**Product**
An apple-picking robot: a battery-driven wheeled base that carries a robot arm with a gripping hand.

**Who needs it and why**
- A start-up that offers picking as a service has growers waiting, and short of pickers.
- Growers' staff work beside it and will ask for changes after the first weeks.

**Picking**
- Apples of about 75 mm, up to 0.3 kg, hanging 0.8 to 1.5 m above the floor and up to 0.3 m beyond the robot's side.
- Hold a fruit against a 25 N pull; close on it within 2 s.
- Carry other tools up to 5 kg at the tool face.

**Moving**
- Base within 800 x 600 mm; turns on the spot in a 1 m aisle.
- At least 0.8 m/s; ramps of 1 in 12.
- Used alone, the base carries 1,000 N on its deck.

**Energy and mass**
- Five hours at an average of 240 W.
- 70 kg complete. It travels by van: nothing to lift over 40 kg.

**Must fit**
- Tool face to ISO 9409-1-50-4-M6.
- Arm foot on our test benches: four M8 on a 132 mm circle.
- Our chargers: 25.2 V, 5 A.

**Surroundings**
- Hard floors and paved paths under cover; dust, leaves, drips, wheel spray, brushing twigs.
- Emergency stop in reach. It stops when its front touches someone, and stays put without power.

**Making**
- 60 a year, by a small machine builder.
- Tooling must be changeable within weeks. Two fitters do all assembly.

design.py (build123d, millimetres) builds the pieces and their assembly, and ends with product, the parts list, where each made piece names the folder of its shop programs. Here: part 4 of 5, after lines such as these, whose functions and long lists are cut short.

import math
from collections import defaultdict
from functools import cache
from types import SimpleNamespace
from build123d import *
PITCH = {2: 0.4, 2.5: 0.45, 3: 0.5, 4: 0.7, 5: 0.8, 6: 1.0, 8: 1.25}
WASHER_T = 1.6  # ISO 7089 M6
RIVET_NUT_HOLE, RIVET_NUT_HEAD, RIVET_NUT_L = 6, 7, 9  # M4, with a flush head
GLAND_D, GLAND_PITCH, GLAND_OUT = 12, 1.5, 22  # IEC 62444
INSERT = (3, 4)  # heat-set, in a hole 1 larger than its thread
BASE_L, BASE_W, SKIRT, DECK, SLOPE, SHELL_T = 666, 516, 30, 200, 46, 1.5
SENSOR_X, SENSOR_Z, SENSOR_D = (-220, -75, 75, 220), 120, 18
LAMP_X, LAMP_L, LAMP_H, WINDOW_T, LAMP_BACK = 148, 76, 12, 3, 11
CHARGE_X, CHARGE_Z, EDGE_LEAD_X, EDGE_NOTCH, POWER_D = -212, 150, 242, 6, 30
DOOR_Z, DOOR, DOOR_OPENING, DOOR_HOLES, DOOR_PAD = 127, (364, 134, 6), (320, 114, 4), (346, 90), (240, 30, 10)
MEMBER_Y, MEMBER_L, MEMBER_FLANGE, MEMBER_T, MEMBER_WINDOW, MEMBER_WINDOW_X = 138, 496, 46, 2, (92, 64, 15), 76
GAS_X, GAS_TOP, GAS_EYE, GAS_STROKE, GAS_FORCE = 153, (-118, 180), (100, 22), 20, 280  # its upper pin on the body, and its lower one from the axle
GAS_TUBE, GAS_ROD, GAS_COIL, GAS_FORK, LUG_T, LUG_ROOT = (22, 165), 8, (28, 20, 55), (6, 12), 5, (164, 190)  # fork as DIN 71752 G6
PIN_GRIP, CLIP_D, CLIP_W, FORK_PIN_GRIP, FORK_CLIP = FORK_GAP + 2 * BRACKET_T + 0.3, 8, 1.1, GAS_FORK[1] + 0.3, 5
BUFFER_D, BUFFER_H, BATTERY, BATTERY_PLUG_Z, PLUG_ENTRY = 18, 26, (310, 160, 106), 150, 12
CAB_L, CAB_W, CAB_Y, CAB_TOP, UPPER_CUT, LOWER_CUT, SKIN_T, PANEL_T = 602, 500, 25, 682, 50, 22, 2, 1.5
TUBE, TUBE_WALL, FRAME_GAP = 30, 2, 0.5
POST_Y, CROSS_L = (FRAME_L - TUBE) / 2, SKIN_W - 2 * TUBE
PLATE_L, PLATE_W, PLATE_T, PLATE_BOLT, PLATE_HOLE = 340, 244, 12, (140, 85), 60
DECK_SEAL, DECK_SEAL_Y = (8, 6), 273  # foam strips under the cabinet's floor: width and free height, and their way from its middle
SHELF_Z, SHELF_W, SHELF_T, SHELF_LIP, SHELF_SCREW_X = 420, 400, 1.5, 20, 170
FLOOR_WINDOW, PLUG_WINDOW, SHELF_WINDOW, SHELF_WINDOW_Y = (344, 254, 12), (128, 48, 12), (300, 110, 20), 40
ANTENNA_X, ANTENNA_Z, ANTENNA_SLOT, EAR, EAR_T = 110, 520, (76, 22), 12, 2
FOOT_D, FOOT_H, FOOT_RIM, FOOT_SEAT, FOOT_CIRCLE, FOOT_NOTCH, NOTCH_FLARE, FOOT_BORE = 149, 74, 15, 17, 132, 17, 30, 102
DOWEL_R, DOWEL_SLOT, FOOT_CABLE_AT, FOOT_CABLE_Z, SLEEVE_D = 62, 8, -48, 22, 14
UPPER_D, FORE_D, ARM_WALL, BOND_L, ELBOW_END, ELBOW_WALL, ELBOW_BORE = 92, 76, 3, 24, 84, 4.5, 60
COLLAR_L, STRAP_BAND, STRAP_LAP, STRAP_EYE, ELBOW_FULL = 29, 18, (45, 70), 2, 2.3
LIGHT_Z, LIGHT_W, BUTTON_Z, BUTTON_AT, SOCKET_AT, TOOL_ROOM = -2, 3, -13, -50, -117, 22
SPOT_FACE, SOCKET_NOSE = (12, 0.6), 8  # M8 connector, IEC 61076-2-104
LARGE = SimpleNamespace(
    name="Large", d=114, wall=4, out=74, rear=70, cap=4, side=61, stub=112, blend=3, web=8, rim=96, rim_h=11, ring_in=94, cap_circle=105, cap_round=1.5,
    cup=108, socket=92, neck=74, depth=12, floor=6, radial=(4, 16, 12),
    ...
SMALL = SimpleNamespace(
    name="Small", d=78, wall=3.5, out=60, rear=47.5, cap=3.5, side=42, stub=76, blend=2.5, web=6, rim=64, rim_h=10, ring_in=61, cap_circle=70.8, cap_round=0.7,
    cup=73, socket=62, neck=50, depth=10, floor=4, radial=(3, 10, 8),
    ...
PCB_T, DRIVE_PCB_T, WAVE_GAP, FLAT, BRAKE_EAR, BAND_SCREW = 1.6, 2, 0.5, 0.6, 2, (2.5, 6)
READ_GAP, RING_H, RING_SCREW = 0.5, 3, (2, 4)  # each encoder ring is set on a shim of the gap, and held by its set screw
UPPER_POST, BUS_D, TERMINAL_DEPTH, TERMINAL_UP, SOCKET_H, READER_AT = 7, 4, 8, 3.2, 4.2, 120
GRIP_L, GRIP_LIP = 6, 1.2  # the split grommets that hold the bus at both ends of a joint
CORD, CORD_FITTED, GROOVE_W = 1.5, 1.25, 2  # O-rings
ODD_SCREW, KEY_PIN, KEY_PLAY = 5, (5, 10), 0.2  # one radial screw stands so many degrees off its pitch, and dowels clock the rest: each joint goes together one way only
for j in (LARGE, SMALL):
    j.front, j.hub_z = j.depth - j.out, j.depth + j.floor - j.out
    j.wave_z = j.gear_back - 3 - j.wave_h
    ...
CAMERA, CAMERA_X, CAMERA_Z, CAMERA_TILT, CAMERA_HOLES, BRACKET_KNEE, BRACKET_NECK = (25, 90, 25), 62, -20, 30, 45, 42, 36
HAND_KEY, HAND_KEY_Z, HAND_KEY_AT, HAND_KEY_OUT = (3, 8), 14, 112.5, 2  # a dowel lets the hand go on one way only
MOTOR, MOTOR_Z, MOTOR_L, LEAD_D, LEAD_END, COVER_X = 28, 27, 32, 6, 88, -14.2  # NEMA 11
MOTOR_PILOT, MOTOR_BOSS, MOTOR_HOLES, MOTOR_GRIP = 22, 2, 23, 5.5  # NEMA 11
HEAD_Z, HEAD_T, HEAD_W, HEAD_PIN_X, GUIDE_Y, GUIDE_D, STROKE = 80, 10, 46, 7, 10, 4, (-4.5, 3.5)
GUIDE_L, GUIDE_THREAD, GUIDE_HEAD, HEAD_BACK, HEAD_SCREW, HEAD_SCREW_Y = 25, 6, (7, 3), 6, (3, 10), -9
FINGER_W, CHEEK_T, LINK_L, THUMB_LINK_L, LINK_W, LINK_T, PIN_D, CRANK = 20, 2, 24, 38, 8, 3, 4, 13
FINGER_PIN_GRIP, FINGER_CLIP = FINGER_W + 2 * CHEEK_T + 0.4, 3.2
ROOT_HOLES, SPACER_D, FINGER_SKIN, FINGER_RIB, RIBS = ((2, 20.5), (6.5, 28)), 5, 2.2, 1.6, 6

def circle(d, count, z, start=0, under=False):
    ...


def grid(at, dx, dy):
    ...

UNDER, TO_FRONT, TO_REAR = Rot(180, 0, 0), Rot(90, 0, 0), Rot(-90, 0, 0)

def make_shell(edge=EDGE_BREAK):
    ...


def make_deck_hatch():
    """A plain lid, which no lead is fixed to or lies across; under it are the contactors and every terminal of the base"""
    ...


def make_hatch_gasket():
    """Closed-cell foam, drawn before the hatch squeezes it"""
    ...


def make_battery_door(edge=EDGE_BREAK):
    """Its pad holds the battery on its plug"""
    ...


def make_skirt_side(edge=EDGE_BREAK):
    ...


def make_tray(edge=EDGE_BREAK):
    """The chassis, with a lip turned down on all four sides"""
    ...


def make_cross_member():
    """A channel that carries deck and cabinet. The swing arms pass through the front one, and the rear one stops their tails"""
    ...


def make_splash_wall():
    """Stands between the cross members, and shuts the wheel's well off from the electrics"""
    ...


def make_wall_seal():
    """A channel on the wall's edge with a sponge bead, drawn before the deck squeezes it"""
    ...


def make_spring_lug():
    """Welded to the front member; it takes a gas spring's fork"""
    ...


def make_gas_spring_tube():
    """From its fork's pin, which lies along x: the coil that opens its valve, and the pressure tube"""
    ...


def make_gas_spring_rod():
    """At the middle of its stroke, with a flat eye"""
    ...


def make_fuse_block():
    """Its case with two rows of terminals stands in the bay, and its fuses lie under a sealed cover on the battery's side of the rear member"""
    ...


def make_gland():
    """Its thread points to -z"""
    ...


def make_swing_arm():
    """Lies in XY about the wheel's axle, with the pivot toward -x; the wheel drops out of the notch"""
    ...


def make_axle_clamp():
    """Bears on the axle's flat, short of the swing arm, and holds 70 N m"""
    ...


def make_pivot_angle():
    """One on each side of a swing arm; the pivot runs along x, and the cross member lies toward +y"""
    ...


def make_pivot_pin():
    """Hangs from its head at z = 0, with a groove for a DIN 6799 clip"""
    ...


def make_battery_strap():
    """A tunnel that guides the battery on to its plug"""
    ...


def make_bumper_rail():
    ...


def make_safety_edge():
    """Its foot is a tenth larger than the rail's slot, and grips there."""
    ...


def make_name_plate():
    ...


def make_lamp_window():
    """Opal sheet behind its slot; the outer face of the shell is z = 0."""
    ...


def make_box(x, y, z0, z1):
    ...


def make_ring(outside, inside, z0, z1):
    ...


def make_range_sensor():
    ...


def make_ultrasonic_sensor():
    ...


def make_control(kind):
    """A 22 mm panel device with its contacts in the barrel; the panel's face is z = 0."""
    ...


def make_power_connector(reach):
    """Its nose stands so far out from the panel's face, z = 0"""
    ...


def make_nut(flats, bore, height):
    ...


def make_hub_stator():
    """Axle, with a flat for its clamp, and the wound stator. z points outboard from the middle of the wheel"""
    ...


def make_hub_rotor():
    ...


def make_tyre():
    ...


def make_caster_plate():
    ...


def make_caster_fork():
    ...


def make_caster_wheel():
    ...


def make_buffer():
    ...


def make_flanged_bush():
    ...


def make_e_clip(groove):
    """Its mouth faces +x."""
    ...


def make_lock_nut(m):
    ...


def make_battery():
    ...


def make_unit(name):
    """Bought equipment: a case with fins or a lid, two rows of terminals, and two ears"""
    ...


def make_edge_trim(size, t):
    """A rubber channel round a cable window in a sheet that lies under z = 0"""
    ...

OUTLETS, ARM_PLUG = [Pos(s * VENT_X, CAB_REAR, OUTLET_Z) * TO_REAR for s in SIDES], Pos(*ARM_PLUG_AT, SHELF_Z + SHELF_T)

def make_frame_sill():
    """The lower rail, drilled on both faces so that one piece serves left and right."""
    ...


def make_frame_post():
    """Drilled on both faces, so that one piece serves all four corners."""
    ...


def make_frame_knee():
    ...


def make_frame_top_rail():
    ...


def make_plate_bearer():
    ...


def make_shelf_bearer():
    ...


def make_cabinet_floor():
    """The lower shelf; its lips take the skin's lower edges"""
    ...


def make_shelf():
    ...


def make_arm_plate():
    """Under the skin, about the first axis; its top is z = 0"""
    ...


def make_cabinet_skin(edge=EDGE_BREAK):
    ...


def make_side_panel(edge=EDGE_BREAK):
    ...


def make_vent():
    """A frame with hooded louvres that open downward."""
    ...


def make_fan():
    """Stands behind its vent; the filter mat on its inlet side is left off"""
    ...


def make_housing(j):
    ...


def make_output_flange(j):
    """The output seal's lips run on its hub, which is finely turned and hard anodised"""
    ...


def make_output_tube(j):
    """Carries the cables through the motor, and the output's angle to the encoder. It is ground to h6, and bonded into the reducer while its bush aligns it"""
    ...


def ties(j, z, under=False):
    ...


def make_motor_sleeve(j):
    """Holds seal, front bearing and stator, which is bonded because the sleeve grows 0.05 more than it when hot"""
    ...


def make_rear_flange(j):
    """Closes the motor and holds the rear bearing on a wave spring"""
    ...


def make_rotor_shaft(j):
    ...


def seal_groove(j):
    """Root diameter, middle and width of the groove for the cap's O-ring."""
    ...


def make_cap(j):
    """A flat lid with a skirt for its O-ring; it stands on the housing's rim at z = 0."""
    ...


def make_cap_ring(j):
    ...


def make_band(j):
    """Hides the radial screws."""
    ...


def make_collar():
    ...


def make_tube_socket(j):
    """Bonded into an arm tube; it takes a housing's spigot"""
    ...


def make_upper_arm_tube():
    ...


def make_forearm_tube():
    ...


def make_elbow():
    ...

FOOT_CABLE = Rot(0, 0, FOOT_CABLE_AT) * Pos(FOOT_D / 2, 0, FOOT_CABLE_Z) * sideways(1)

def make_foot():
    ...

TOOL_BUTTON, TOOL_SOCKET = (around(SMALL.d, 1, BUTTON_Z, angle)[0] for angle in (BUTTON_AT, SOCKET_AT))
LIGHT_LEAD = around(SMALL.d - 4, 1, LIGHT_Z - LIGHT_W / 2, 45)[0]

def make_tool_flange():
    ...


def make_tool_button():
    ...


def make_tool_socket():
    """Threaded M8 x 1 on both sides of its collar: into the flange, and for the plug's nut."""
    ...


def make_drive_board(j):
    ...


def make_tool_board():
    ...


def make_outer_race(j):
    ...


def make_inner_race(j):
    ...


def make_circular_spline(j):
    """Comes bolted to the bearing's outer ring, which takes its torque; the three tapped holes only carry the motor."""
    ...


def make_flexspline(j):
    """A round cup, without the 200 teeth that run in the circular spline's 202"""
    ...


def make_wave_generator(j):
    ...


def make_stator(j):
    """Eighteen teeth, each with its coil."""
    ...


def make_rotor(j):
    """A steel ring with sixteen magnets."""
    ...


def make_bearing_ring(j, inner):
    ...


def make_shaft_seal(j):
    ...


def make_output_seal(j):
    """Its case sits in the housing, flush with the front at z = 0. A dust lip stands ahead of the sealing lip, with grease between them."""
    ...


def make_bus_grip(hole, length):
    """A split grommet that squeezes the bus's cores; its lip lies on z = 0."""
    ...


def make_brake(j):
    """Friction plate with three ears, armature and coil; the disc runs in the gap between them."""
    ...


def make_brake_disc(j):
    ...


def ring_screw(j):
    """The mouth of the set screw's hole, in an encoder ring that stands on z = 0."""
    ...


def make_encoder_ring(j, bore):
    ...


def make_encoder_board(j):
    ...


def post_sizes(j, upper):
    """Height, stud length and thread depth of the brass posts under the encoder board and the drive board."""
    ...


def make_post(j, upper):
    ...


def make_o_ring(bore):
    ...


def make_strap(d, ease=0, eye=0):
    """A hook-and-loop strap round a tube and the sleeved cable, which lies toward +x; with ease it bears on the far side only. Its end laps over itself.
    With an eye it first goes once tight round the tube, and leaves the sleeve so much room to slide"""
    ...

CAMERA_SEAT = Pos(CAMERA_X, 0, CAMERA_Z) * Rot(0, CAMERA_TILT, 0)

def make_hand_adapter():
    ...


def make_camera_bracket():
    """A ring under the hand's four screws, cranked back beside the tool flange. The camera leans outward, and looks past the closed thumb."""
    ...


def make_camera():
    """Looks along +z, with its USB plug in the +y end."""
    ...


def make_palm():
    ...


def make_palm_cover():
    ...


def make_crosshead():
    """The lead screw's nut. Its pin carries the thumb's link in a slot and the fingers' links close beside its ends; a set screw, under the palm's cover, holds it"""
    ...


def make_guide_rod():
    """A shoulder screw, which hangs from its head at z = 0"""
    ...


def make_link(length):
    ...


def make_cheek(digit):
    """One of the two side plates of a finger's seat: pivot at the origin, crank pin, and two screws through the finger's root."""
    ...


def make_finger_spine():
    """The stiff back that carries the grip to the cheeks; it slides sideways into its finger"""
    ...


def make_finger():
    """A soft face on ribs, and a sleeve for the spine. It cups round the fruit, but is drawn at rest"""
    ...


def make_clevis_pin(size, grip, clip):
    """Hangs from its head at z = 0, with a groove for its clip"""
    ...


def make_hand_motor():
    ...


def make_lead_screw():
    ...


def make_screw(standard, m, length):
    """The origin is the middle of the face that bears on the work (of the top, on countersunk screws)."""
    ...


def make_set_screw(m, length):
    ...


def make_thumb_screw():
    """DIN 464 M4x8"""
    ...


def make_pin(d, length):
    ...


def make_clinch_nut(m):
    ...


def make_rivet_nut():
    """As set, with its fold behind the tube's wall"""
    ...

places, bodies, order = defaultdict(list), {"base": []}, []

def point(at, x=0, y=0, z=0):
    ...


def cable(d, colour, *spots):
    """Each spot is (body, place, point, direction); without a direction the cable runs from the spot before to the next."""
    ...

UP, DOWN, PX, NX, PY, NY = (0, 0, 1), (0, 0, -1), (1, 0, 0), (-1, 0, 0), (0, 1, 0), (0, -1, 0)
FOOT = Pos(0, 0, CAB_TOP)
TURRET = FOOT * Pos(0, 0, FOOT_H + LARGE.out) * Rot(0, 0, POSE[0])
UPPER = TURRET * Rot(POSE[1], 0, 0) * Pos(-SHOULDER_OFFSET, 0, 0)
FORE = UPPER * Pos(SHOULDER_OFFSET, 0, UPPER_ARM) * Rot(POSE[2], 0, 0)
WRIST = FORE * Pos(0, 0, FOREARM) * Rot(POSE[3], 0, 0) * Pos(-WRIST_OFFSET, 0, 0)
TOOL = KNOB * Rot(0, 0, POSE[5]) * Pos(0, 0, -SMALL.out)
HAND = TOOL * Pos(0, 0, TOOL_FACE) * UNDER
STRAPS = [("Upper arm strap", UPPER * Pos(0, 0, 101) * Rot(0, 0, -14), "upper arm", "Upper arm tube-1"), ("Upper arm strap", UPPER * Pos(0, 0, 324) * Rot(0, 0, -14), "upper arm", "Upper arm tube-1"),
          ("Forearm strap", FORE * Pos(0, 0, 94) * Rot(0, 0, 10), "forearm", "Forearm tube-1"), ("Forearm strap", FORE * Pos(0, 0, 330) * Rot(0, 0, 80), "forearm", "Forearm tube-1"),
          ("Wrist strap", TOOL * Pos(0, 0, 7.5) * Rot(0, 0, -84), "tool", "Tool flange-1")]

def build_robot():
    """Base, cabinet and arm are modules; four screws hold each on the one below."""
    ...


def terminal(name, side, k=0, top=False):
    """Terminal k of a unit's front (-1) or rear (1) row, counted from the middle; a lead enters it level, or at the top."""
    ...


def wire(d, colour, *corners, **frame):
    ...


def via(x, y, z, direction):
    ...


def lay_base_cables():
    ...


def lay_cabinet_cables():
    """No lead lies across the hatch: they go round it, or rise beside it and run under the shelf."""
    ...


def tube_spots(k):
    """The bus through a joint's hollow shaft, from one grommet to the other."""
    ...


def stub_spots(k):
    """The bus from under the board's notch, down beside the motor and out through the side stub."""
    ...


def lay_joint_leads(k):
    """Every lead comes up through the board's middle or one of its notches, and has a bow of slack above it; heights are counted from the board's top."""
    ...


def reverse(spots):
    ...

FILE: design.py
def lay_arm_cables():
    through_elbow = [("forearm", FORE, (-40, 0, 0), PX), ("forearm", FORE, (0, 0, 60), UP)]
    cable(BUS_D, "orange", ("base", ARM_PLUG, (0, 0, -6), UP), via(-24, 80, 560, (0, -0.6, 1)), ("base", FOOT, (-18, 10, -12), UP), *tube_spots(0))
    cable(BUS_D, "orange", *stub_spots(0), *tube_spots(1))
    cable(BUS_D, "orange", *stub_spots(1), *reverse(stub_spots(2)))
    cable(BUS_D, "orange", *reverse(tube_spots(2)), *through_elbow, *reverse(stub_spots(3)))
    for k in (3, 4):
        cable(BUS_D, "orange", *reverse(tube_spots(k)), *reverse(stub_spots(k + 1)))
    cable(BUS_D, "orange", *reverse(tube_spots(5)), ("tool", TOOL, (-9, 0, 6 - TOOL_ROOM), DOWN))
    for k in range(6):
        lay_joint_leads(k)
    for spot, back, end in ((TOOL_BUTTON, 14, (6, -8)), (TOOL_SOCKET, 9 + SPOT_FACE[1], (-8, -8))):
        cable(1.2, "grey", ("tool", TOOL * spot, (0, 0, -back), DOWN), ("tool", TOOL, (*end, PCB_T - TOOL_ROOM), DOWN))
    cable(1.2, "grey", ("tool", TOOL * LIGHT_LEAD, (0, 0, 0), DOWN), ("tool", TOOL * LIGHT_LEAD, (0, 0, -14), DOWN), ("tool", TOOL, (8, 8, PCB_T - TOOL_ROOM), DOWN))
    cable(3.5, "black", ("tool", TOOL * TOOL_SOCKET, (0, 0, 3 - SPOT_FACE[1]), UP), ("tool", TOOL * TOOL_SOCKET, (0, 0, SOCKET_NOSE), UP), ("tool", TOOL * TOOL_SOCKET, (14, 0, 21), PX), ("tool", HAND, (-10, 54, 20)), ("tool", HAND, (0, 34, MOTOR_Z + 9), NY), ("tool", HAND, (0, 23, MOTOR_Z + 9), NY))
    for x in (-7, -3, 1):  # the motor's phases and its encoder
        cable(1.5, "grey", ("tool", HAND, (x, 21, MOTOR_Z + 17), NY), ("tool", HAND, (x, MOTOR / 2, MOTOR_Z + 17), NY))

    def strap(k, d, tilt=0, ahead=1, eye=0):
        return STRAPS[k][2], STRAPS[k][1], ((d + SLEEVE_D) / 2 + 0.5 + eye, 0, 0), (tilt, 0, ahead)
    # The camera's lead is a plain high-flex USB 3 cable of 3 m, the last 0.3 of it coiled on the shelf, in a knitted sleeve that the foot's grommet and three straps hold fast.
    # The shoulder's loop is 860 long, and J1 and J2 at their ends ask no more than 690 of it. From the elbow's loop of 630 the straight elbow asks 270, and the wrist draws the rest
    # through the forearm's two eyes: it so has 660, where one of its joints at its end asks 460. The controller keeps the three from winding up together
    outlet = FOOT * FOOT_CABLE
    shoulder = [*[("base", FOOT, p) for p in ((96, -60, 22), (121, -14, 36), (108, 44, 76), (52, 82, 58), (-16, 100, 14), (-98, 98, 9), (-154, 118, 36))],
                *[("shoulder", TURRET, p) for p in ((-130, 156, -42), (-101, 116, 2), (-86, 48, 48))], ("shoulder", TURRET, (-76, 0, 66), (0.1, -1, 0)), ("upper arm", UPPER, (66, 3, 72), (-0.15, -0.7, 0.7))]
    elbow = [*[("upper arm", UPPER, p) for p in ((92, -4, 356), (156, 24, 332), (198, 58, 266), (262, 84, 234))], *[("forearm", FORE, p) for p in ((178, -152, 24), (126, -70, 12), (66, -18, 32))]]
    cable(SLEEVE_D, "black", ("base", FOOT, (0, 0, -70), UP), ("base", FOOT, (0, 0, FOOT_CABLE_Z - 46), UP), ("base", outlet, (0, 0, 46 - FOOT_D / 2), UP), ("base", outlet, (0, 0, -4), UP),
          *shoulder, strap(0, UPPER_D, -0.2), ("upper arm", UPPER, (59, -14, 210)), strap(1, UPPER_D, 0.15), *elbow,
          strap(2, FORE_D, -0.1, eye=STRAP_EYE), ("forearm", FORE, (45, 21, 180)), ("forearm", FORE, (29, 43, 250)), strap(3, FORE_D, eye=STRAP_EYE),
          ("forearm", FORE, (-26, 46, 360), (-1, -0.1, 0.1)), ("wrist 1", WRIST, (27, 46, 19)), ("wrist 1", WRIST, (-16, 46, 27)), ("wrist 1", WRIST, (-45, 16, 60)), strap(4, SMALL.d, ahead=-1), ("tool", STRAPS[4][1], (SMALL.d / 2 + 8, 0, -36), DOWN))
    start = terminal("Vision computer", 1, 1)
    wire(4, "black", start, (start[0], -20, start[2]), (0, 0, 560), point(FOOT, z=-70))
    cable(4, "black", ("tool", STRAPS[4][1], (SMALL.d / 2 + 8, 0, -36), DOWN), ("tool", HAND, (16, 66, 14)), ("tool", HAND, (52, 84, 0)), ("tool", HAND * CAMERA_SEAT, (0, CAMERA[1] / 2 + 16, 8.5), NY))


def lay_cables():
    lay_base_cables()
    lay_cabinet_cables()
    lay_arm_cables()


GEAR = "high-torque strain wave reducer size {}, 100:1, {} N m mean load, with crossed roller bearing"
MOTOR_KIT = "frameless motor {} x {}, 48 V {} W, 3000 rpm"
BRAKE = "spring-applied brake {} N m, 24 V 6 W"
HUB_MOTOR = "hub motor 170 mm 24 V 200 W with encoder, parking brake and tyre"
CASTER = "swivel caster 50 mm, 60 kg"
GAS_SPRING = f"lockable gas spring {GAS_ROD}/{GAS_TUBE[0]}, {GAS_FORCE} N, stroke {GAS_STROKE}, locks rigidly, released by a sealed coil 24 V 5 W"
LIP_SEAL = "rotary shaft seal with dust lip {} x {} x {}, low friction"
GRIP = "split grommet for a {} hole, grips a {} cable"
HAND_MOTOR = "brushless gear motor 28 mm, 24 V 1 A, 0.2 N m at 360 rpm, with encoder and M6 lead screw"


def thread(male, d, pitch, start, end):
    return {"male": male, "d": d, "pitch": pitch, "from": list(start), "to": list(end)}


def tapped(spots, m, depth):
    return [thread(False, m, PITCH[m], point(at), point(at, z=-depth)) for at in spots]


def post_threads(j, upper):
    height, stud, depth = post_sizes(j, upper)
    return [thread(True, j.tie, PITCH[j.tie], (0, 0, 0), (0, 0, -stud)), *tapped([Pos(0, 0, height)], j.tie, depth)]


def made(material, finish, **more):
    return {"material": material, "finish": finish, **more}


def bought(name, finish=None, material=None, grams=None, **more):
    return {"bought": name, **({"finish": finish, "material": material, "grams": grams} if finish else {}), **more}


def copies(name, piece):
    return [at * piece for at in places[name]]


if __name__ == "__main__":
    wheels = build_robot()
    lay_cables()
    assembly = Compound(children=[
        *copies("Shell", make_shell()),  # Shell
        *copies("Deck hatch", make_deck_hatch()),  # Deck hatch
        *copies("Skirt side", make_skirt_side()),  # Skirt side
        *copies("Axle clamp", make_axle_clamp()),  # Axle clamp
        *copies("Tray", make_tray()),  # Tray
        *copies("Cross member", make_cross_member()),  # Cross member
        *copies("Battery door", make_battery_door()),  # Battery door
        *copies("Hatch gasket", make_hatch_gasket()),  # Hatch gasket
        *copies("Pivot angle", make_pivot_angle()),  # Pivot angle
        *copies("Splash wall", make_splash_wall()),  # Splash wall
        *copies("Spring lug", make_spring_lug()),  # Spring lug
        *copies("Wall seal", make_wall_seal()),  # Wall seal
        *copies("Cable gland", make_gland()),  # Cable gland
        *copies("Gland nut", make_nut(18, GLAND_D, 6)),  # Gland nut
        *copies("Gas spring tube", make_gas_spring_tube()),  # Gas spring tube
        *copies("Gas spring rod", make_gas_spring_rod()),  # Gas spring rod
        *copies("Fork pin", make_clevis_pin(GAS_FORK[0], FORK_PIN_GRIP, FORK_CLIP)),  # Fork pin
        *copies("E clip 5", make_e_clip(FORK_CLIP)),  # E clip 5
        *copies("Thumb screw", make_thumb_screw()),  # Thumb screw
        *copies("Battery strap", make_battery_strap()),  # Battery strap
        *copies("Swing arm", make_swing_arm()),  # Swing arm
        *copies("Pivot pin", make_pivot_pin()),  # Pivot pin
        *copies("Bumper rail", make_bumper_rail()),  # Bumper rail
        *copies("Name plate", make_name_plate()),  # Name plate
        *copies("Lamp window", make_lamp_window()),  # Lamp window
        *copies("Safety edge", make_safety_edge()),  # Safety edge
        *copies("Status lamp", make_box(LAMP_L, LAMP_H + 4, -LAMP_BACK, -SHELL_T - WINDOW_T)),  # Status lamp
        *copies("Range sensor", make_range_sensor()),  # Range sensor
        *copies("Ultrasonic sensor", make_ultrasonic_sensor()),  # Ultrasonic sensor
        *copies("Sensor nut", make_nut(24, SENSOR_D, 4)),  # Sensor nut
        *copies("Start button", make_control("button")),  # Start button
        *copies("Selector switch", make_control("selector")),  # Selector switch
        *copies("Emergency stop button", make_control("stop")),  # Emergency stop button
        *copies("Charge socket", make_control("socket")),  # Charge socket
        *copies("Power plug", make_power_connector(PLUG_ENTRY)),  # Power plug
        *copies("Battery plug", make_power_connector(BUFFER_H + PLUG_ENTRY)),  # Battery plug
        *copies("Signal plug", make_control("socket")),  # Signal plug
        *copies("Safety plug", make_control("socket")),  # Safety plug
        *copies("Arm plug", make_control("socket")),  # Arm plug
        *copies("Panel nut", make_nut(27, 22, 5)),  # Panel nut
        *copies("Large panel nut", make_nut(36, POWER_D, 6)),  # Large panel nut
        *copies("Hub motor stator", make_hub_stator()),  # Hub motor stator
        *copies("Hub motor rotor", make_hub_rotor()),  # Hub motor rotor
        *copies("Tyre", make_tyre()),  # Tyre
        *copies("Caster plate", make_caster_plate()),  # Caster plate
        *copies("Caster fork", make_caster_fork()),  # Caster fork
        *copies("Caster wheel", make_caster_wheel()),  # Caster wheel
        *copies("Rubber buffer", make_buffer()),  # Rubber buffer
        *copies("Pivot bush", make_flanged_bush()),  # Pivot bush
        *copies("Lock nut M3", make_lock_nut(3)),  # Lock nut M3
        *copies("Lock nut M4", make_lock_nut(4)),  # Lock nut M4
        *copies("Member trim", make_edge_trim(MEMBER_WINDOW, MEMBER_T)),  # Member trim
        *copies("Floor trim", make_edge_trim(FLOOR_WINDOW, SKIN_T)),  # Floor trim
        *copies("Plug trim", make_edge_trim(PLUG_WINDOW, SKIN_T)),  # Plug trim
        *copies("Shelf trim", make_edge_trim(SHELF_WINDOW, SHELF_T)),  # Shelf trim
        *copies("Plate grommet", make_ring(PLATE_HOLE + 0.1, PLATE_HOLE - 4, -PLATE_T, 0)),  # Plate grommet
        *copies("Foot grommet", make_ring(SLEEVE_D + 2.1, SLEEVE_D + 0.1, -23, -1)),  # Foot grommet
        *copies("Antenna", make_box(ANTENNA_SLOT[0] + 10, ANTENNA_SLOT[1] + 10, -SKIN_T - 4, -SKIN_T)),  # Antenna
        *copies("Washer M6", make_ring(12, 6.4, 0, WASHER_T)),  # Washer M6
        *copies("E clip 8", make_e_clip(CLIP_D)),  # E clip 8
        *copies("Clinch nut M6", make_clinch_nut(6)),  # Clinch nut M6
        *copies("Clinch nut M4", make_clinch_nut(4)),  # Clinch nut M4
        *copies("Rivet nut", make_rivet_nut()),  # Rivet nut
        *copies("Battery", make_battery()),  # Battery
        *copies("Battery pad", make_box(*DOOR_PAD[:2], 0, DOOR_PAD[2])),  # Battery pad
        *copies("Wheel driver", make_unit("Wheel driver")),  # Wheel driver
        *copies("Base controller", make_unit("Base controller")),  # Base controller
        *copies("Fuse block", make_fuse_block()),  # Fuse block
        *copies("Contactor", make_unit("First contactor")),  # Contactor
        *copies("Arm controller", make_unit("Arm controller")),  # Arm controller
        *copies("Step up converter", make_unit("Step up converter")),  # Step up converter
        *copies("Computer converter", make_unit("Computer converter")),  # Computer converter
        *copies("Braking resistor", make_unit("Braking resistor")),  # Braking resistor
        *copies("Vision computer", make_unit("Vision computer")),  # Vision computer
        *copies("Router", make_unit("Router")),  # Router
        *copies("Safety relay", make_unit("Safety relay")),  # Safety relay
        *copies("Frame sill", make_frame_sill()),  # Frame sill
        *copies("Frame post", make_frame_post()),  # Frame post
        *copies("Frame knee", make_frame_knee()),  # Frame knee
        *copies("Frame top rail", make_frame_top_rail()),  # Frame top rail
        *copies("Plate bearer", make_plate_bearer()),  # Plate bearer
        *copies("Shelf bearer", make_shelf_bearer()),  # Shelf bearer
        *copies("Cabinet floor", make_cabinet_floor()),  # Cabinet floor
        *copies("Shelf", make_shelf()),  # Shelf
        *copies("Arm plate", make_arm_plate()),  # Arm plate
        *copies("Cabinet skin", make_cabinet_skin()),  # Cabinet skin
        *copies("Side panel", make_side_panel()),  # Side panel
        *copies("Deck seal", make_box(CROSS_L, DECK_SEAL[0], 0, DECK_SEAL[1])),  # Deck seal
        *copies("Vent", make_vent()),  # Vent
        *copies("Fan", make_fan()),  # Fan
        *copies("Foot", make_foot()),  # Foot
        *copies("Elbow", make_elbow()),  # Elbow
        *copies("Upper arm tube", make_upper_arm_tube()),  # Upper arm tube
        *copies("Forearm tube", make_forearm_tube()),  # Forearm tube
        *copies("Upper arm socket", make_tube_socket(LARGE)),  # Upper arm socket
        *copies("Forearm socket", make_tube_socket(SMALL)),  # Forearm socket
        *copies("Collar", make_collar()),  # Collar
        *copies("Large housing", make_housing(LARGE)),  # Large housing
        *copies("Large output flange", make_output_flange(LARGE)),  # Large output flange
        *copies("Large output tube", make_output_tube(LARGE)),  # Large output tube
        *copies("Large motor sleeve", make_motor_sleeve(LARGE)),  # Large motor sleeve
        *copies("Large rear flange", make_rear_flange(LARGE)),  # Large rear flange
        *copies("Large rotor shaft", make_rotor_shaft(LARGE)),  # Large rotor shaft
        *copies("Large cap", make_cap(LARGE)),  # Large cap
        *copies("Large cap ring", make_cap_ring(LARGE)),  # Large cap ring
        *copies("Large band", make_band(LARGE)),  # Large band
        *copies("Large drive board", make_drive_board(LARGE)),  # Large drive board
        *copies("Large output bearing outer ring", make_outer_race(LARGE)),  # Large output bearing outer ring
        *copies("Large output bearing inner ring", make_inner_race(LARGE)),  # Large output bearing inner ring
        *copies("Large circular spline", make_circular_spline(LARGE)),  # Large circular spline
        *copies("Large flexspline", make_flexspline(LARGE)),  # Large flexspline
        *copies("Large wave generator", make_wave_generator(LARGE)),  # Large wave generator
        *copies("Large motor stator", make_stator(LARGE)),  # Large motor stator
        *copies("Large motor rotor", make_rotor(LARGE)),  # Large motor rotor
        *copies("Large brake", make_brake(LARGE)),  # Large brake
        *copies("Large brake disc", make_brake_disc(LARGE)),  # Large brake disc
        *copies("Large bearing inner ring", make_bearing_ring(LARGE, True)),  # Large bearing inner ring
        *copies("Large bearing outer ring", make_bearing_ring(LARGE, False)),  # Large bearing outer ring
        *copies("Large shaft seal", make_shaft_seal(LARGE)),  # Large shaft seal
        *copies("Large wave spring", make_ring(LARGE.bearing_d - 0.4, LARGE.bearing_d - 4, LARGE.brake_z - 2 - WAVE_GAP, LARGE.brake_z - 2)),  # Large wave spring
        *copies("Large lead bush", make_ring(LARGE.lead + 2.1, LARGE.lead + 0.1, (LARGE.stator - LARGE.gear_body) / 2 + 0.2, 0)),  # Large lead bush
        *copies("Large tube bush", make_ring(LARGE.shaft_bore + 0.04, LARGE.tube + 0.08, LARGE.shaft_end - 6, LARGE.shaft_end)),  # Large tube bush
        *copies("Large motor encoder ring", make_encoder_ring(LARGE, LARGE.shaft - 1)),  # Large motor encoder ring
        *copies("Large output encoder ring", make_encoder_ring(LARGE, LARGE.tube)),  # Large output encoder ring
        *copies("Large encoder board", make_encoder_board(LARGE)),  # Large encoder board
        *copies("Large lower post", make_post(LARGE, False)),  # Large lower post
        *copies("Large upper post", make_post(LARGE, True)),  # Large upper post
        *copies("Large cap seal", make_o_ring(seal_groove(LARGE)[0])),  # Large cap seal
        *copies("Large output seal", make_output_seal(LARGE)),  # Large output seal
        *copies("Large board grip", make_bus_grip(LARGE.board_hole, DRIVE_PCB_T + 1)),  # Large board grip
        *copies("Large tube grip", make_bus_grip(LARGE.tube - 2, GRIP_L)),  # Large tube grip
        *copies("Large socket seal", make_o_ring(LARGE.socket - 2 * CORD)),  # Large socket seal
        *copies("Small housing", make_housing(SMALL)),  # Small housing
        *copies("Small output flange", make_output_flange(SMALL)),  # Small output flange
        *copies("Small output tube", make_output_tube(SMALL)),  # Small output tube
        *copies("Small motor sleeve", make_motor_sleeve(SMALL)),  # Small motor sleeve
        *copies("Small rear flange", make_rear_flange(SMALL)),  # Small rear flange
        *copies("Small rotor shaft", make_rotor_shaft(SMALL)),  # Small rotor shaft
        *copies("Small cap", make_cap(SMALL)),  # Small cap
        *copies("Small cap ring", make_cap_ring(SMALL)),  # Small cap ring
        *copies("Small band", make_band(SMALL)),  # Small band
        *copies("Small drive board", make_drive_board(SMALL)),  # Small drive board
        *copies("Small output bearing outer ring", make_outer_race(SMALL)),  # Small output bearing outer ring
        *copies("Small output bearing inner ring", make_inner_race(SMALL)),  # Small output bearing inner ring
        *copies("Small circular spline", make_circular_spline(SMALL)),  # Small circular spline
        *copies("Small flexspline", make_flexspline(SMALL)),  # Small flexspline
        *copies("Small wave generator", make_wave_generator(SMALL)),  # Small wave generator
        *copies("Small motor stator", make_stator(SMALL)),  # Small motor stator
        *copies("Small motor rotor", make_rotor(SMALL)),  # Small motor rotor
        *copies("Small brake", make_brake(SMALL)),  # Small brake
        *copies("Small brake disc", make_brake_disc(SMALL)),  # Small brake disc
        *copies("Small bearing inner ring", make_bearing_ring(SMALL, True)),  # Small bearing inner ring
        *copies("Small bearing outer ring", make_bearing_ring(SMALL, False)),  # Small bearing outer ring
        *copies("Small shaft seal", make_shaft_seal(SMALL)),  # Small shaft seal
        *copies("Small wave spring", make_ring(SMALL.bearing_d - 0.4, SMALL.bearing_d - 4, SMALL.brake_z - 2 - WAVE_GAP, SMALL.brake_z - 2)),  # Small wave spring
        *copies("Small lead bush", make_ring(SMALL.lead + 2.1, SMALL.lead + 0.1, (SMALL.stator - SMALL.gear_body) / 2 + 0.2, 0)),  # Small lead bush
        *copies("Small tube bush", make_ring(SMALL.shaft_bore + 0.04, SMALL.tube + 0.08, SMALL.shaft_end - 6, SMALL.shaft_end)),  # Small tube bush
        *copies("Small motor encoder ring", make_encoder_ring(SMALL, SMALL.shaft - 1)),  # Small motor encoder ring
        *copies("Small output encoder ring", make_encoder_ring(SMALL, SMALL.tube)),  # Small output encoder ring
        *copies("Small encoder board", make_encoder_board(SMALL)),  # Small encoder board
        *copies("Small lower post", make_post(SMALL, False)),  # Small lower post
        *copies("Small upper post", make_post(SMALL, True)),  # Small upper post
        *copies("Small cap seal", make_o_ring(seal_groove(SMALL)[0])),  # Small cap seal
        *copies("Small output seal", make_output_seal(SMALL)),  # Small output seal
        *copies("Small board grip", make_bus_grip(SMALL.board_hole, DRIVE_PCB_T + 1)),  # Small board grip
        *copies("Small tube grip", make_bus_grip(SMALL.tube - 2, GRIP_L)),  # Small tube grip
        *copies("Small socket seal", make_o_ring(SMALL.socket - 2 * CORD)),  # Small socket seal
        *copies("Tool flange", make_tool_flange()),  # Tool flange
        *copies("Tool button", make_tool_button()),  # Tool button
        *copies("Tool socket", make_tool_socket()),  # Tool socket

        *copies("Light ring", make_ring(SMALL.d - 0.2, SMALL.d - 4, LIGHT_Z - LIGHT_W + 0.1, LIGHT_Z - 0.1)),  # Light ring
        *copies("Tool board", make_tool_board()),  # Tool board
        *copies("Upper arm strap", make_strap(UPPER_D)),  # Upper arm strap
        *copies("Forearm strap", make_strap(FORE_D, eye=STRAP_EYE)),  # Forearm strap
        *copies("Wrist strap", make_strap(SMALL.d, ease=1)),  # Wrist strap
        *copies("Hand adapter", make_hand_adapter()),  # Hand adapter
        *copies("Camera bracket", make_camera_bracket()),  # Camera bracket
        *copies("Depth camera", make_camera()),  # Depth camera
        *copies("Palm", make_palm()),  # Palm
        *copies("Palm cover", make_palm_cover()),  # Palm cover
        *copies("Crosshead", make_crosshead()),  # Crosshead
        *copies("Link", make_link(LINK_L)),  # Link
        *copies("Thumb link", make_link(THUMB_LINK_L)),  # Thumb link
        *copies("Finger cheek", make_cheek("left finger")),  # Finger cheek
        *copies("Thumb cheek", make_cheek("thumb")),  # Thumb cheek
        *copies("Finger", make_finger()),  # Finger
        *copies("Finger spine", make_finger_spine()),  # Finger spine
        *copies("Finger spacer", make_ring(SPACER_D, 3, -FINGER_W / 2, FINGER_W / 2)),  # Finger spacer
        *copies("Hand motor", make_hand_motor()),  # Hand motor
        *copies("Lead screw", make_lead_screw()),  # Lead screw
        *copies("Hand driver", make_box(20, 2, -8, 8)),  # Hand driver
        *copies("Finger pin", make_clevis_pin(PIN_D, FINGER_PIN_GRIP, FINGER_CLIP)),  # Finger pin
        *copies("E clip 3.2", make_e_clip(FINGER_CLIP)),  # E clip 3.2
        *copies("Guide rod", make_guide_rod()),  # Guide rod
        *copies("Insert M3x4", make_ring(INSERT[0] + 1, INSERT[0], -INSERT[1], 0)),  # Insert M3x4
        *copies("Dowel 3x8", make_pin(*HAND_KEY)),  # Dowel 3x8
        *copies("Dowel 4x55", make_pin(PIN_D, 55)),  # Dowel 4x55
        *copies("Dowel 5x10", make_pin(*KEY_PIN)),  # Dowel 5x10
        *copies("Dowel 6x10", make_pin(6, 10)),  # Dowel 6x10
        *copies("Dowel 6x20", make_pin(6, 20)),  # Dowel 6x20
        *copies("Tapping screw", make_screw("TAPPING", 2.9, 9.5)),  # Tapping screw
        *copies("Set screw M2x4", make_set_screw(*RING_SCREW)),  # Set screw M2x4
        *copies("Set screw M3x10", make_set_screw(*HEAD_SCREW)),  # Set screw M3x10
        *copies("Button screw M2.5x5", make_screw("ISO7380", 2.5, 5)),  # Button screw M2.5x5
        *copies("Button screw M3x5", make_screw("ISO7380", 3, 5)),  # Button screw M3x5
        *copies("Button screw M3x6", make_screw("ISO7380", 3, 6)),  # Button screw M3x6
        *copies("Button screw M3x8", make_screw("ISO7380", 3, 8)),  # Button screw M3x8
        *copies("Button screw M4x12", make_screw("ISO7380", 4, 12)),  # Button screw M4x12
        *copies("Button screw M4x35", make_screw("ISO7380", 4, 35)),  # Button screw M4x35
        *copies("Button screw M4x8", make_screw("ISO7380", 4, 8)),  # Button screw M4x8
        *copies("Button screw M6x10", make_screw("ISO7380", 6, 10)),  # Button screw M6x10
        *copies("Button screw M6x16", make_screw("ISO7380", 6, 16)),  # Button screw M6x16
        *copies("Cap screw M2.5x45", make_screw("ISO4762", 2.5, 45)),  # Cap screw M2.5x45
        *copies("Cap screw M2.5x8", make_screw("ISO4762", 2.5, 8)),  # Cap screw M2.5x8
        *copies("Cap screw M3x12", make_screw("ISO4762", 3, 12)),  # Cap screw M3x12
        *copies("Cap screw M3x60", make_screw("ISO4762", 3, 60)),  # Cap screw M3x60
        *copies("Cap screw M4x10", make_screw("ISO4762", 4, 10)),  # Cap screw M4x10
        *copies("Cap screw M4x14", make_screw("ISO4762", 4, 14)),  # Cap screw M4x14
        *copies("Cap screw M5x16", make_screw("ISO4762", 5, 16)),  # Cap screw M5x16
        *copies("Cap screw M6x12", make_screw("ISO4762", 6, 12)),  # Cap screw M6x12
        *copies("Cap screw M6x20", make_screw("ISO4762", 6, 20)),  # Cap screw M6x20
        *copies("Cap screw M8x12", make_screw("ISO4762", 8, 12)),  # Cap screw M8x12
        *copies("Cap screw M8x30", make_screw("ISO4762", 8, 30)),  # Cap screw M8x30
        *copies("Countersunk screw M2.5x6", make_screw("ISO10642", 2.5, 6)),  # Countersunk screw M2.5x6
        *copies("Countersunk screw M2.5x8", make_screw("ISO10642", 2.5, 8)),  # Countersunk screw M2.5x8
        *copies("Countersunk screw M3x10", make_screw("ISO10642", 3, 10)),  # Countersunk screw M3x10
        *copies("Countersunk screw M4x16", make_screw("ISO10642", 4, 16)),  # Countersunk screw M4x16
        *copies("Countersunk screw M4x8", make_screw("ISO10642", 4, 8)),  # Countersunk screw M4x8
    ])

    pieces = {
        "Shell": made("steel DC01", "#f0ae08 paint"),
        "Deck hatch": made("steel DC01", "#f0ae08 paint"),
        "Skirt side": made("steel DC01", "#f0ae08 paint"),
        "Axle clamp": made("structural steel S355", "zinc steel"),
        "Tray": made("structural steel S355", "dark grey paint"),
        "Cross member": made("structural steel S355", "dark grey paint"),
        "Battery door": made("steel DC01", "#f0ae08 paint"),
        "Hatch gasket": made("foam", "black rubber"),
        "Pivot angle": made("structural steel S355", "zinc steel"),
        "Splash wall": made("steel DC01", "dark grey paint"),
        "Spring lug": made("structural steel S355", "dark grey paint"),
        "Wall seal": bought("edge seal with sponge bead, cut to length", "black rubber", "foam", 9),
        "Cable gland": bought("GLAND M12"),
        "Gland nut": bought("gland nut M12x1.5", "black plastic", "PA6", 1, threads=[thread(False, GLAND_D, GLAND_PITCH, (0, 0, 0), (0, 0, 6))]),
        "Gas spring tube": bought(GAS_SPRING, "black paint", "steel", 290),
        "Gas spring rod": bought(GAS_SPRING, "chrome", "steel", 50),
        "Fork pin": bought(f"headed clevis pin {GAS_FORK[0]} x {FORK_PIN_GRIP:g} grip, grooved for a clip", "stainless steel", "stainless steel", 4),
        "E clip 5": bought("DIN6799 5"),
        "Thumb screw": bought("knurled thumb screw DIN 464 M4x8", "stainless steel", "stainless steel", 8, threads=[thread(True, 4, PITCH[4], (0, 0, 0), (0, 0, -8))]),
        "Battery strap": made("steel DC01", "zinc steel"),
        "Swing arm": made("aluminium 6061-T6", "aluminium"),
        "Pivot pin": made("stainless steel 303", "stainless steel"),
        "Bumper rail": made("aluminium 6063-T6", "aluminium"),
        "Name plate": made("aluminium 5052-H32", "#e4e4e2 paint"),
        "Lamp window": made("acrylic", "#c4c2bc plastic"),
        "Safety edge": bought("safety edge switch 22 x 500, two-wire, 8k2", "#77797b rubber", "rubber EPDM", 150),
        "Status lamp": bought("LED lamp module 24 V 1 W", "white plastic", "PC", 10),
        "Range sensor": bought("time-of-flight range sensor 5 V", "black plastic", "ABS", 10),
        "Ultrasonic sensor": bought("ultrasonic sensor M18 12 V", "black plastic", "ABS", 14, threads=[thread(True, SENSOR_D, 1, (0, 0, 0), (0, 0, -18))]),
        "Sensor nut": bought("sensor nut M18x1", "black plastic", "PA6", 1, threads=[thread(False, SENSOR_D, 1, (0, 0, 0), (0, 0, 4))]),
        "Start button": bought("push button 22 mm, green, 24 V", "#129a48 plastic", "PA6", 35, threads=[thread(True, 22, 1, (0, 0, 0), (0, 0, -14))]),
        "Selector switch": bought("selector switch 22 mm 24 V 10 A", "black plastic", "PA6", 35, threads=[thread(True, 22, 1, (0, 0, 0), (0, 0, -14))]),
        "Emergency stop button": bought("emergency stop button 22 mm, two break contacts", "#d21f26 plastic", "PA6", 35, threads=[thread(True, 22, 1, (0, 0, 0), (0, 0, -14))]),
        "Charge socket": bought("charge socket 22 mm 25.2 V, contacts of 10 A", "black plastic", "PA6", 35, threads=[thread(True, 22, 1, (0, 0, 0), (0, 0, -14))]),
        "Power plug": bought("sealed panel connector 30 mm, 2 x 80 A", "black plastic", "PA6", 70, threads=[thread(True, POWER_D, 1.5, (0, 0, 0), (0, 0, -14))]),
        "Battery plug": bought("blind-mate panel connector 30 mm, 2 x 80 A, floating contacts", "black plastic", "PA6", 85, threads=[thread(True, POWER_D, 1.5, (0, 0, 0), (0, 0, -14))]),
        "Signal plug": bought("sealed panel connector 22 mm, 7 poles of 13 A", "black plastic", "PA6", 35, threads=[thread(True, 22, 1, (0, 0, 0), (0, 0, -14))]),
        "Safety plug": bought("sealed panel connector 22 mm, 19 poles of 5 A", "black plastic", "PA6", 35, threads=[thread(True, 22, 1, (0, 0, 0), (0, 0, -14))]),
        "Arm plug": bought("panel connector 22 mm, 2 x 25 A and 3 signal poles", "black plastic", "PA6", 35, threads=[thread(True, 22, 1, (0, 0, 0), (0, 0, -14))]),
        "Panel nut": bought("panel nut M22x1", "black plastic", "PA6", 2, threads=[thread(False, 22, 1, (0, 0, 0), (0, 0, 5))]),
        "Large panel nut": bought("panel nut M30x1.5", "black plastic", "PA6", 4, threads=[thread(False, POWER_D, 1.5, (0, 0, 0), (0, 0, 6))]),
        "Hub motor stator": bought(HUB_MOTOR, "steel", "steel", 1500),
        "Hub motor rotor": bought(HUB_MOTOR, "dark grey paint", "aluminium", 950),
        "Tyre": bought(HUB_MOTOR, "black rubber", "rubber", 420),
        "Caster plate": bought(CASTER, "zinc steel", "steel", 120),
        "Caster fork": bought(CASTER, "zinc steel", "steel", 90),
        "Caster wheel": bought(CASTER, "dark grey plastic", "PA6", 45),
        "Rubber buffer": bought("rubber buffer 18 x 26 with M6 stud", "black rubber", "rubber", 12, threads=[thread(True, 6, 1, (0, 0, 0), (0, 0, -10))]),
        "Pivot bush": bought("flanged plain bush 10 x 12 x 10", "bronze", "bronze", 4),
        "Lock nut M3": bought("ISO10511 M3"),
        "Lock nut M4": bought("ISO10511 M4"),
        "Member trim": bought("edge protection strip, cut to length", "black rubber", "rubber EPDM", 5),
        "Floor trim": bought("edge protection strip, cut to length", "black rubber", "rubber EPDM", 17),
        "Plug trim": bought("edge protection strip, cut to length", "black rubber", "rubber EPDM", 5),
        "Shelf trim": bought("edge protection strip, cut to length", "black rubber", "rubber EPDM", 11),
        "Plate grommet": bought("rubber grommet sleeve 56 x 60", "black rubber", "rubber EPDM", 5),
        "Foot grommet": bought("rubber grommet sleeve 14 x 16", "black rubber", "rubber EPDM", 1),
        "Antenna": bought("flat self-adhesive antenna 2.4 and 5 GHz", "white plastic", "ABS", 10),
        "Washer M6": bought("ISO7089 M6"),
        "E clip 8": bought("DIN6799 8"),
        "Clinch nut M6": bought("CLINCH M6"),
        "Clinch nut M4": bought("CLINCH M4"),
        "Rivet nut": bought("blind rivet nut M4, flush head", "zinc steel", "steel", 1.2, set=True, threads=[thread(False, 4, PITCH[4], (0, 0, -TUBE_WALL - 1), (0, 0, -RIVET_NUT_L))]),
        "Battery": bought("slide-in lithium-ion battery 22.2 V 55 Ah with protection board, thermistor and socket", "#27508f plastic", "ABS", 6800),
        "Battery pad": bought("self-adhesive foam pad 10 mm", "black rubber", "foam", 8),
        "Wheel driver": bought("two-channel servo driver 24 V 2 x 15 A, 30 A peak, with soft start and safe torque off", "black paint", "aluminium", 420),
        "Base controller": bought("base controller with main switch, sensor inputs, tilt sensor and CAN, 24 V 3 W", "#2b6b3a paint", "aluminium", 180),
        "Fuse block": bought("panel fuse block with sealed cover and return bar: main fuse 60 A, charge fuse 7.5 A, control fuse 7.5 A", "black plastic", "ABS", 180),
        "Contactor": bought("contactor 100 A with mirror contact, coil 24 V", "dark grey plastic", "ABS", 260),
        "Arm controller": bought("arm controller 48 V with CAN, brake chopper and 15 A bus fuse", "dark grey paint", "aluminium", 1900),
        "Step up converter": bought("converter 24 to 48 V 15 A, current-limited, with soft start", "aluminium", "aluminium", 1100),
        "Computer converter": bought("converter 24 to 19 V 5 A", "aluminium", "aluminium", 260),
        "Braking resistor": bought("braking resistor 5 ohm 100 W", "aluminium", "aluminium", 240),
        "Vision computer": bought("fanless vision computer 19 V 40 W", "black paint", "aluminium", 1400),
        "Router": bought("wireless router 9 to 30 V 4 W", "dark grey paint", "aluminium", 200),
        "Safety relay": bought("two-channel safety relay 24 V with two 8k2 edge inputs, feedback loop, instant and delayed contacts", "#e8c21a plastic", "ABS", 300),
        "Frame sill": made("aluminium 6063-T6", "aluminium"),
        "Frame post": made("aluminium 6063-T6", "aluminium"),
        "Frame knee": made("aluminium 6063-T6", "aluminium"),
        "Frame top rail": made("aluminium 6063-T6", "aluminium"),
        "Plate bearer": made("aluminium 6063-T6", "aluminium"),
        "Shelf bearer": made("aluminium 6063-T6", "aluminium"),
        "Cabinet floor": made("aluminium 5052-H32", "aluminium"),
        "Shelf": made("aluminium 5052-H32", "aluminium"),
        "Arm plate": made("aluminium 6061-T6", "aluminium"),
        "Cabinet skin": made("aluminium 5052-H32", "#f1f1ee paint"),
        "Side panel": made("aluminium 5052-H32", "#f1f1ee paint"),
        "Deck seal": bought("self-adhesive foam strip 8 x 6, cut to length", "black rubber", "foam", 3),
        "Vent": made("PA12", "#d4d6d8 paint"),
        "Fan": bought("fan 92 x 25, 12 to 28 V 2 W, with filter mat", "black plastic", "PBT-GF30", 95),
        "Foot": made("aluminium A356", "#f1f1ee paint"),
        "Elbow": made("aluminium A356", "#f1f1ee paint"),
        "Upper arm tube": made("aluminium 6061-T6", "#f1f1ee paint"),
        "Forearm tube": made("aluminium 6061-T6", "#f1f1ee paint"),
        "Upper arm socket": made("aluminium 6061-T6", "aluminium"),
        "Forearm socket": made("aluminium 6061-T6", "aluminium"),
        "Collar": made("PA12", "#8b8f94 paint"),
        "Large housing": made("aluminium A356", "#f1f1ee paint"),
        "Large output flange": made("aluminium 7075-T6", "aluminium"),
        "Large output tube": made("stainless steel 304", "stainless steel"),
        "Large motor sleeve": made("aluminium 6061-T6", "aluminium"),
        "Large rear flange": made("aluminium 6061-T6", "aluminium"),
        "Large rotor shaft": made("alloy steel 42CrMo4", "steel"),
        "Large cap": made("aluminium 6061-T6", "#f1f1ee paint"),
        "Large cap ring": made("aluminium 6061-T6", "#e8481a paint"),
        "Large band": made("PA12", "#f1f1ee paint"),
        "Large drive board": made("FR4", "green plastic"),
        "Large output bearing outer ring": bought(GEAR.format(LARGE.size, LARGE.mean), "steel", "steel", LARGE.grams["outer"]),
        "Large output bearing inner ring": bought(GEAR.format(LARGE.size, LARGE.mean), "steel", "steel", LARGE.grams["inner"], threads=tapped(circle(LARGE.hub_circle, LARGE.hub_screws[2], LARGE.hub_z, under=True), LARGE.hub_screws[0], LARGE.race_h - 0.5)),
        "Large circular spline": bought(GEAR.format(LARGE.size, LARGE.mean), "blackened steel", "steel", LARGE.grams["spline"], threads=tapped(ties(LARGE, LARGE.gear_back), LARGE.tie, 10)),
        "Large flexspline": bought(GEAR.format(LARGE.size, LARGE.mean), "steel", "steel", LARGE.grams["flex"]),
        "Large wave generator": bought(GEAR.format(LARGE.size, LARGE.mean), "steel", "steel", LARGE.grams["wave"]),
        "Large motor stator": bought(MOTOR_KIT.format(LARGE.stator, LARGE.stack, LARGE.watts), "copper", "steel", LARGE.grams["stator"]),
        "Large motor rotor": bought(MOTOR_KIT.format(LARGE.stator, LARGE.stack, LARGE.watts), "nickel", "steel", LARGE.grams["rotor"]),
        "Large brake": bought(BRAKE.format(LARGE.hold), "blackened steel", "steel", LARGE.grams["brake"]),
        "Large brake disc": bought(BRAKE.format(LARGE.hold), "brown plastic", "steel", LARGE.grams["disc"]),
        "Large bearing inner ring": bought(f"BEARING {LARGE.bearing}"),
        "Large bearing outer ring": bought(f"BEARING {LARGE.bearing}"),
        "Large shaft seal": bought(f"rotary shaft seal {LARGE.shaft} x {LARGE.seal_d} x {LARGE.seal_w}", "black rubber", "rubber NBR", 3),
        "Large wave spring": bought(f"wave spring washer for bearing {LARGE.bearing}, free height 1.5", "blackened steel", "spring steel", 0.6, flexible=True),
        "Large lead bush": bought(f"rubber grommet sleeve {LARGE.lead} x {LARGE.lead + 2}", "black rubber", "silicone", 0.1),
        "Large tube bush": bought(f"thin-walled plain bush {LARGE.tube} x {LARGE.shaft_bore} x 6", "#d9c98a plastic", "PTFE", 0.3),
        "Large motor encoder ring": bought(f"magnetic ring for incremental encoder, bore {LARGE.shaft - 1}", "black plastic", "steel", 12, threads=tapped(ring_screw(LARGE), RING_SCREW[0], 5)),
        "Large output encoder ring": bought(f"magnetic ring for absolute encoder, bore {LARGE.tube}", "black plastic", "steel", 15, threads=tapped(ring_screw(LARGE), RING_SCREW[0], (LARGE.shaft + 9 - LARGE.tube) / 2)),
        "Large encoder board": bought(f"dual magnetic encoder read head, size {LARGE.size}, 3.3 V", "#1d4f91 plastic", "FR4", 17),
        "Large lower post": bought(f"male-female hexagon post M{LARGE.tie} x {post_sizes(LARGE, False)[0]:g}", "brass", "brass", 2, threads=post_threads(LARGE, False)),
        "Large upper post": bought(f"male-female hexagon post M{LARGE.tie} x {post_sizes(LARGE, True)[0]:g}", "brass", "brass", 2, threads=post_threads(LARGE, True)),
        "Large cap seal": bought(f"ORING {seal_groove(LARGE)[0]:g}x{CORD}"),
        "Large output seal": bought(LIP_SEAL.format(*LARGE.lip_seal), "black rubber", "rubber NBR", 6),
        "Large board grip": bought(GRIP.format(LARGE.board_hole, BUS_D), "black rubber", "silicone", 1.3),
        "Large tube grip": bought(GRIP.format(LARGE.tube - 2, BUS_D), "black rubber", "silicone", 1.5),
        "Large socket seal": bought(f"ORING {LARGE.socket - 2 * CORD:g}x{CORD}"),
        "Small housing": made("aluminium A356", "#f1f1ee paint"),
        "Small output flange": made("aluminium 7075-T6", "aluminium"),
        "Small output tube": made("stainless steel 304", "stainless steel"),
        "Small motor sleeve": made("aluminium 6061-T6", "aluminium"),
        "Small rear flange": made("aluminium 6061-T6", "aluminium"),
        "Small rotor shaft": made("alloy steel 42CrMo4", "steel"),
        "Small cap": made("aluminium 6061-T6", "#f1f1ee paint"),
        "Small cap ring": made("aluminium 6061-T6", "#e8481a paint"),
        "Small band": made("PA12", "#f1f1ee paint"),
        "Small drive board": made("FR4", "green plastic"),
        "Small output bearing outer ring": bought(GEAR.format(SMALL.size, SMALL.mean), "steel", "steel", SMALL.grams["outer"]),
        "Small output bearing inner ring": bought(GEAR.format(SMALL.size, SMALL.mean), "steel", "steel", SMALL.grams["inner"], threads=tapped(circle(SMALL.hub_circle, SMALL.hub_screws[2], SMALL.hub_z, under=True), SMALL.hub_screws[0], SMALL.race_h - 0.5)),
        "Small circular spline": bought(GEAR.format(SMALL.size, SMALL.mean), "blackened steel", "steel", SMALL.grams["spline"], threads=tapped(ties(SMALL, SMALL.gear_back), SMALL.tie, 10)),
        "Small flexspline": bought(GEAR.format(SMALL.size, SMALL.mean), "steel", "steel", SMALL.grams["flex"]),
        "Small wave generator": bought(GEAR.format(SMALL.size, SMALL.mean), "steel", "steel", SMALL.grams["wave"]),
        "Small motor stator": bought(MOTOR_KIT.format(SMALL.stator, SMALL.stack, SMALL.watts), "copper", "steel", SMALL.grams["stator"]),
        "Small motor rotor": bought(MOTOR_KIT.format(SMALL.stator, SMALL.stack, SMALL.watts), "nickel", "steel", SMALL.grams["rotor"]),
        "Small brake": bought(BRAKE.format(SMALL.hold), "blackened steel", "steel", SMALL.grams["brake"]),
        "Small brake disc": bought(BRAKE.format(SMALL.hold), "brown plastic", "steel", SMALL.grams["disc"]),
        "Small bearing inner ring": bought(f"BEARING {SMALL.bearing}"),
        "Small bearing outer ring": bought(f"BEARING {SMALL.bearing}"),
        "Small shaft seal": bought(f"rotary shaft seal {SMALL.shaft} x {SMALL.seal_d} x {SMALL.seal_w}", "black rubber", "rubber NBR", 1.5),
        "Small wave spring": bought(f"wave spring washer for bearing {SMALL.bearing}, free height 1.5", "blackened steel", "spring steel", 0.4, flexible=True),
        "Small lead bush": bought(f"rubber grommet sleeve {SMALL.lead} x {SMALL.lead + 2}", "black rubber", "silicone", 0.1),
        "Small tube bush": bought(f"thin-walled plain bush {SMALL.tube} x {SMALL.shaft_bore} x 6", "#d9c98a plastic", "PTFE", 0.3),
        "Small motor encoder ring": bought(f"magnetic ring for incremental encoder, bore {SMALL.shaft - 1}", "black plastic", "steel", 8, threads=tapped(ring_screw(SMALL), RING_SCREW[0], 5)),
        "Small output encoder ring": bought(f"magnetic ring for absolute encoder, bore {SMALL.tube}", "black plastic", "steel", 9, threads=tapped(ring_screw(SMALL), RING_SCREW[0], (SMALL.shaft + 9 - SMALL.tube) / 2)),
        "Small encoder board": bought(f"dual magnetic encoder read head, size {SMALL.size}, 3.3 V", "#1d4f91 plastic", "FR4", 8),
        "Small lower post": bought(f"male-female hexagon post M{SMALL.tie} x {post_sizes(SMALL, False)[0]:g}", "brass", "brass", 1, threads=post_threads(SMALL, False)),
        "Small upper post": bought(f"male-female hexagon post M{SMALL.tie} x {post_sizes(SMALL, True)[0]:g}", "brass", "brass", 1, threads=post_threads(SMALL, True)),
        "Small cap seal": bought(f"ORING {seal_groove(SMALL)[0]:g}x{CORD}"),
        "Small output seal": bought(LIP_SEAL.format(*SMALL.lip_seal), "black rubber", "rubber NBR", 2),
        "Small board grip": bought(GRIP.format(SMALL.board_hole, BUS_D), "black rubber", "silicone", 0.6),
        "Small tube grip": bought(GRIP.format(SMALL.tube - 2, BUS_D), "black rubber", "silicone", 0.6),
        "Small socket seal": bought(f"ORING {SMALL.socket - 2 * CORD:g}x{CORD}"),
        "Tool flange": made("aluminium 6061-T6", "#d9d7d0 paint"),
        "Tool button": bought("push button 9 mm, sealed", "black plastic", "PA6", 2),
        "Tool socket": bought("M8 panel socket, 8 poles, 24 V 1.5 A", "nickel", "brass", 5, threads=[thread(True, 8, 1, (0, 0, 0), (0, 0, -9))]),
        "Light ring": bought("flexible LED strip 3 mm, green, 24 V 1 W", "#6fe89a plastic", "silicone", 3),
        "Tool board": bought("tool I/O module, CAN, 48 to 24 V 1.5 A", "green plastic", "FR4", 12),
        "Upper arm strap": bought("hook-and-loop strap 18 wide", "#e9e7e8 fabric", "fabric", 5),
        "Forearm strap": bought("hook-and-loop strap 18 wide", "#e9e7e8 fabric", "fabric", 5),
        "Wrist strap": bought("hook-and-loop strap 18 wide", "#e9e7e8 fabric", "fabric", 5),
        "Hand adapter": made("aluminium 6061-T6", "aluminium"),
        "Camera bracket": made("aluminium 5052-H32", "#5d6264 paint"),
        "Depth camera": bought("colour and depth camera 90 x 25 x 25, USB 3, 5 V 3 W", "#e6e7e9 paint", "aluminium", 75, threads=tapped(grid(UNDER, 0, CAMERA_HOLES), 3, 5)),
        "Palm": made("PA12", "#75705a paint"),
        "Palm cover": made("PA12", "#75705a paint"),
        "Crosshead": made("phosphor bronze", "bronze", threads=[thread(False, LEAD_D, PITCH[LEAD_D], (0, 0, -HEAD_T / 2), (0, 0, HEAD_T / 2))]),
        "Link": made("stainless steel 304", "stainless steel"),
        "Thumb link": made("stainless steel 304", "stainless steel"),
        "Finger cheek": made("stainless steel 304", "stainless steel"),
        "Thumb cheek": made("stainless steel 304", "stainless steel"),
        "Finger": made("silicone", "#66625a rubber"),
        "Finger spine": made("PA12", "#66625a plastic"),
        "Finger spacer": bought("round spacer M3 x 20, tapped through", "aluminium", "aluminium", 0.7, threads=[thread(False, 3, 0.5, (0, 0, -FINGER_W / 2), (0, 0, FINGER_W / 2))]),
        "Hand motor": bought(HAND_MOTOR, "black paint", "steel", 100, threads=tapped(grid(Pos(0, 0, MOTOR_L), MOTOR_HOLES, MOTOR_HOLES), 2.5, 3.5)),
        "Lead screw": bought(HAND_MOTOR, "stainless steel", "stainless steel", 30, threads=[thread(True, LEAD_D, PITCH[LEAD_D], (0, 0, MOTOR_L + MOTOR_BOSS + 1), (0, 0, LEAD_END - MOTOR_Z))]),
        "Hand driver": bought("brushless motor driver module 24 V 1 A with encoder input and current limit", "green plastic", "FR4", 3),
        "Finger pin": bought("headed clevis pin 4 x 24.4 grip, grooved for a clip", "stainless steel", "stainless steel", 2.8),
        "E clip 3.2": bought("DIN6799 3.2"),
        "Guide rod": bought(f"shoulder screw {GUIDE_D} x {GUIDE_L}, M{INSERT[0]}", "stainless steel", "stainless steel", 3.6, threads=[thread(True, INSERT[0], PITCH[INSERT[0]], (0, 0, -GUIDE_L), (0, 0, -GUIDE_L - GUIDE_THREAD))]),
        "Insert M3x4": bought("INSERT M3x4"),
        "Dowel 3x8": bought("ISO2338 3x8"),
        "Dowel 4x55": bought("ISO2338 4x55"),
        "Dowel 5x10": bought("ISO2338 5x10"),
        "Dowel 6x10": bought("ISO2338 6x10"),
        "Dowel 6x20": bought("ISO2338 6x20"),
        "Tapping screw": bought("TAPPING 2.9x9.5"),
        "Set screw M2x4": bought("ISO4026 M2x4"),
        "Set screw M3x10": bought("ISO4026 M3x10"),
        "Button screw M2.5x5": bought("ISO7380 M2.5x5"),
        "Button screw M3x5": bought("ISO7380 M3x5"),
        "Button screw M3x6": bought("ISO7380 M3x6"),
        "Button screw M3x8": bought("ISO7380 M3x8"),
        "Button screw M4x12": bought("ISO7380 M4x12"),
        "Button screw M4x35": bought("ISO7380 M4x35"),
        "Button screw M4x8": bought("ISO7380 M4x8"),
        "Button screw M6x10": bought("ISO7380 M6x10"),
        "Button screw M6x16": bought("ISO7380 M6x16"),
        "Cap screw M2.5x45": bought("ISO4762 M2.5x45"),
        "Cap screw M2.5x8": bought("ISO4762 M2.5x8"),
        "Cap screw M3x12": bought("ISO4762 M3x12"),
        "Cap screw M3x60": bought("ISO4762 M3x60"),
        "Cap screw M4x10": bought("ISO4762 M4x10"),
        "Cap screw M4x14": bought("ISO4762 M4x14"),
        "Cap screw M5x16": bought("ISO4762 M5x16"),
        "Cap screw M6x12": bought("ISO4762 M6x12"),
        "Cap screw M6x20": bought("ISO4762 M6x20"),
        "Cap screw M8x12": bought("ISO4762 M8x12"),
        "Cap screw M8x30": bought("ISO4762 M8x30"),
        "Countersunk screw M2.5x6": bought("ISO10642 M2.5x6"),
        "Countersunk screw M2.5x8": bought("ISO10642 M2.5x8"),
        "Countersunk screw M3x10": bought("ISO10642 M3x10"),
        "Countersunk screw M4x16": bought("ISO10642 M4x16"),
        "Countersunk screw M4x8": bought("ISO10642 M4x8"),
    }
    for name, piece in pieces.items():
        if "bought" not in piece:
            piece["folder"] = name.lower().replace(" ", "_")
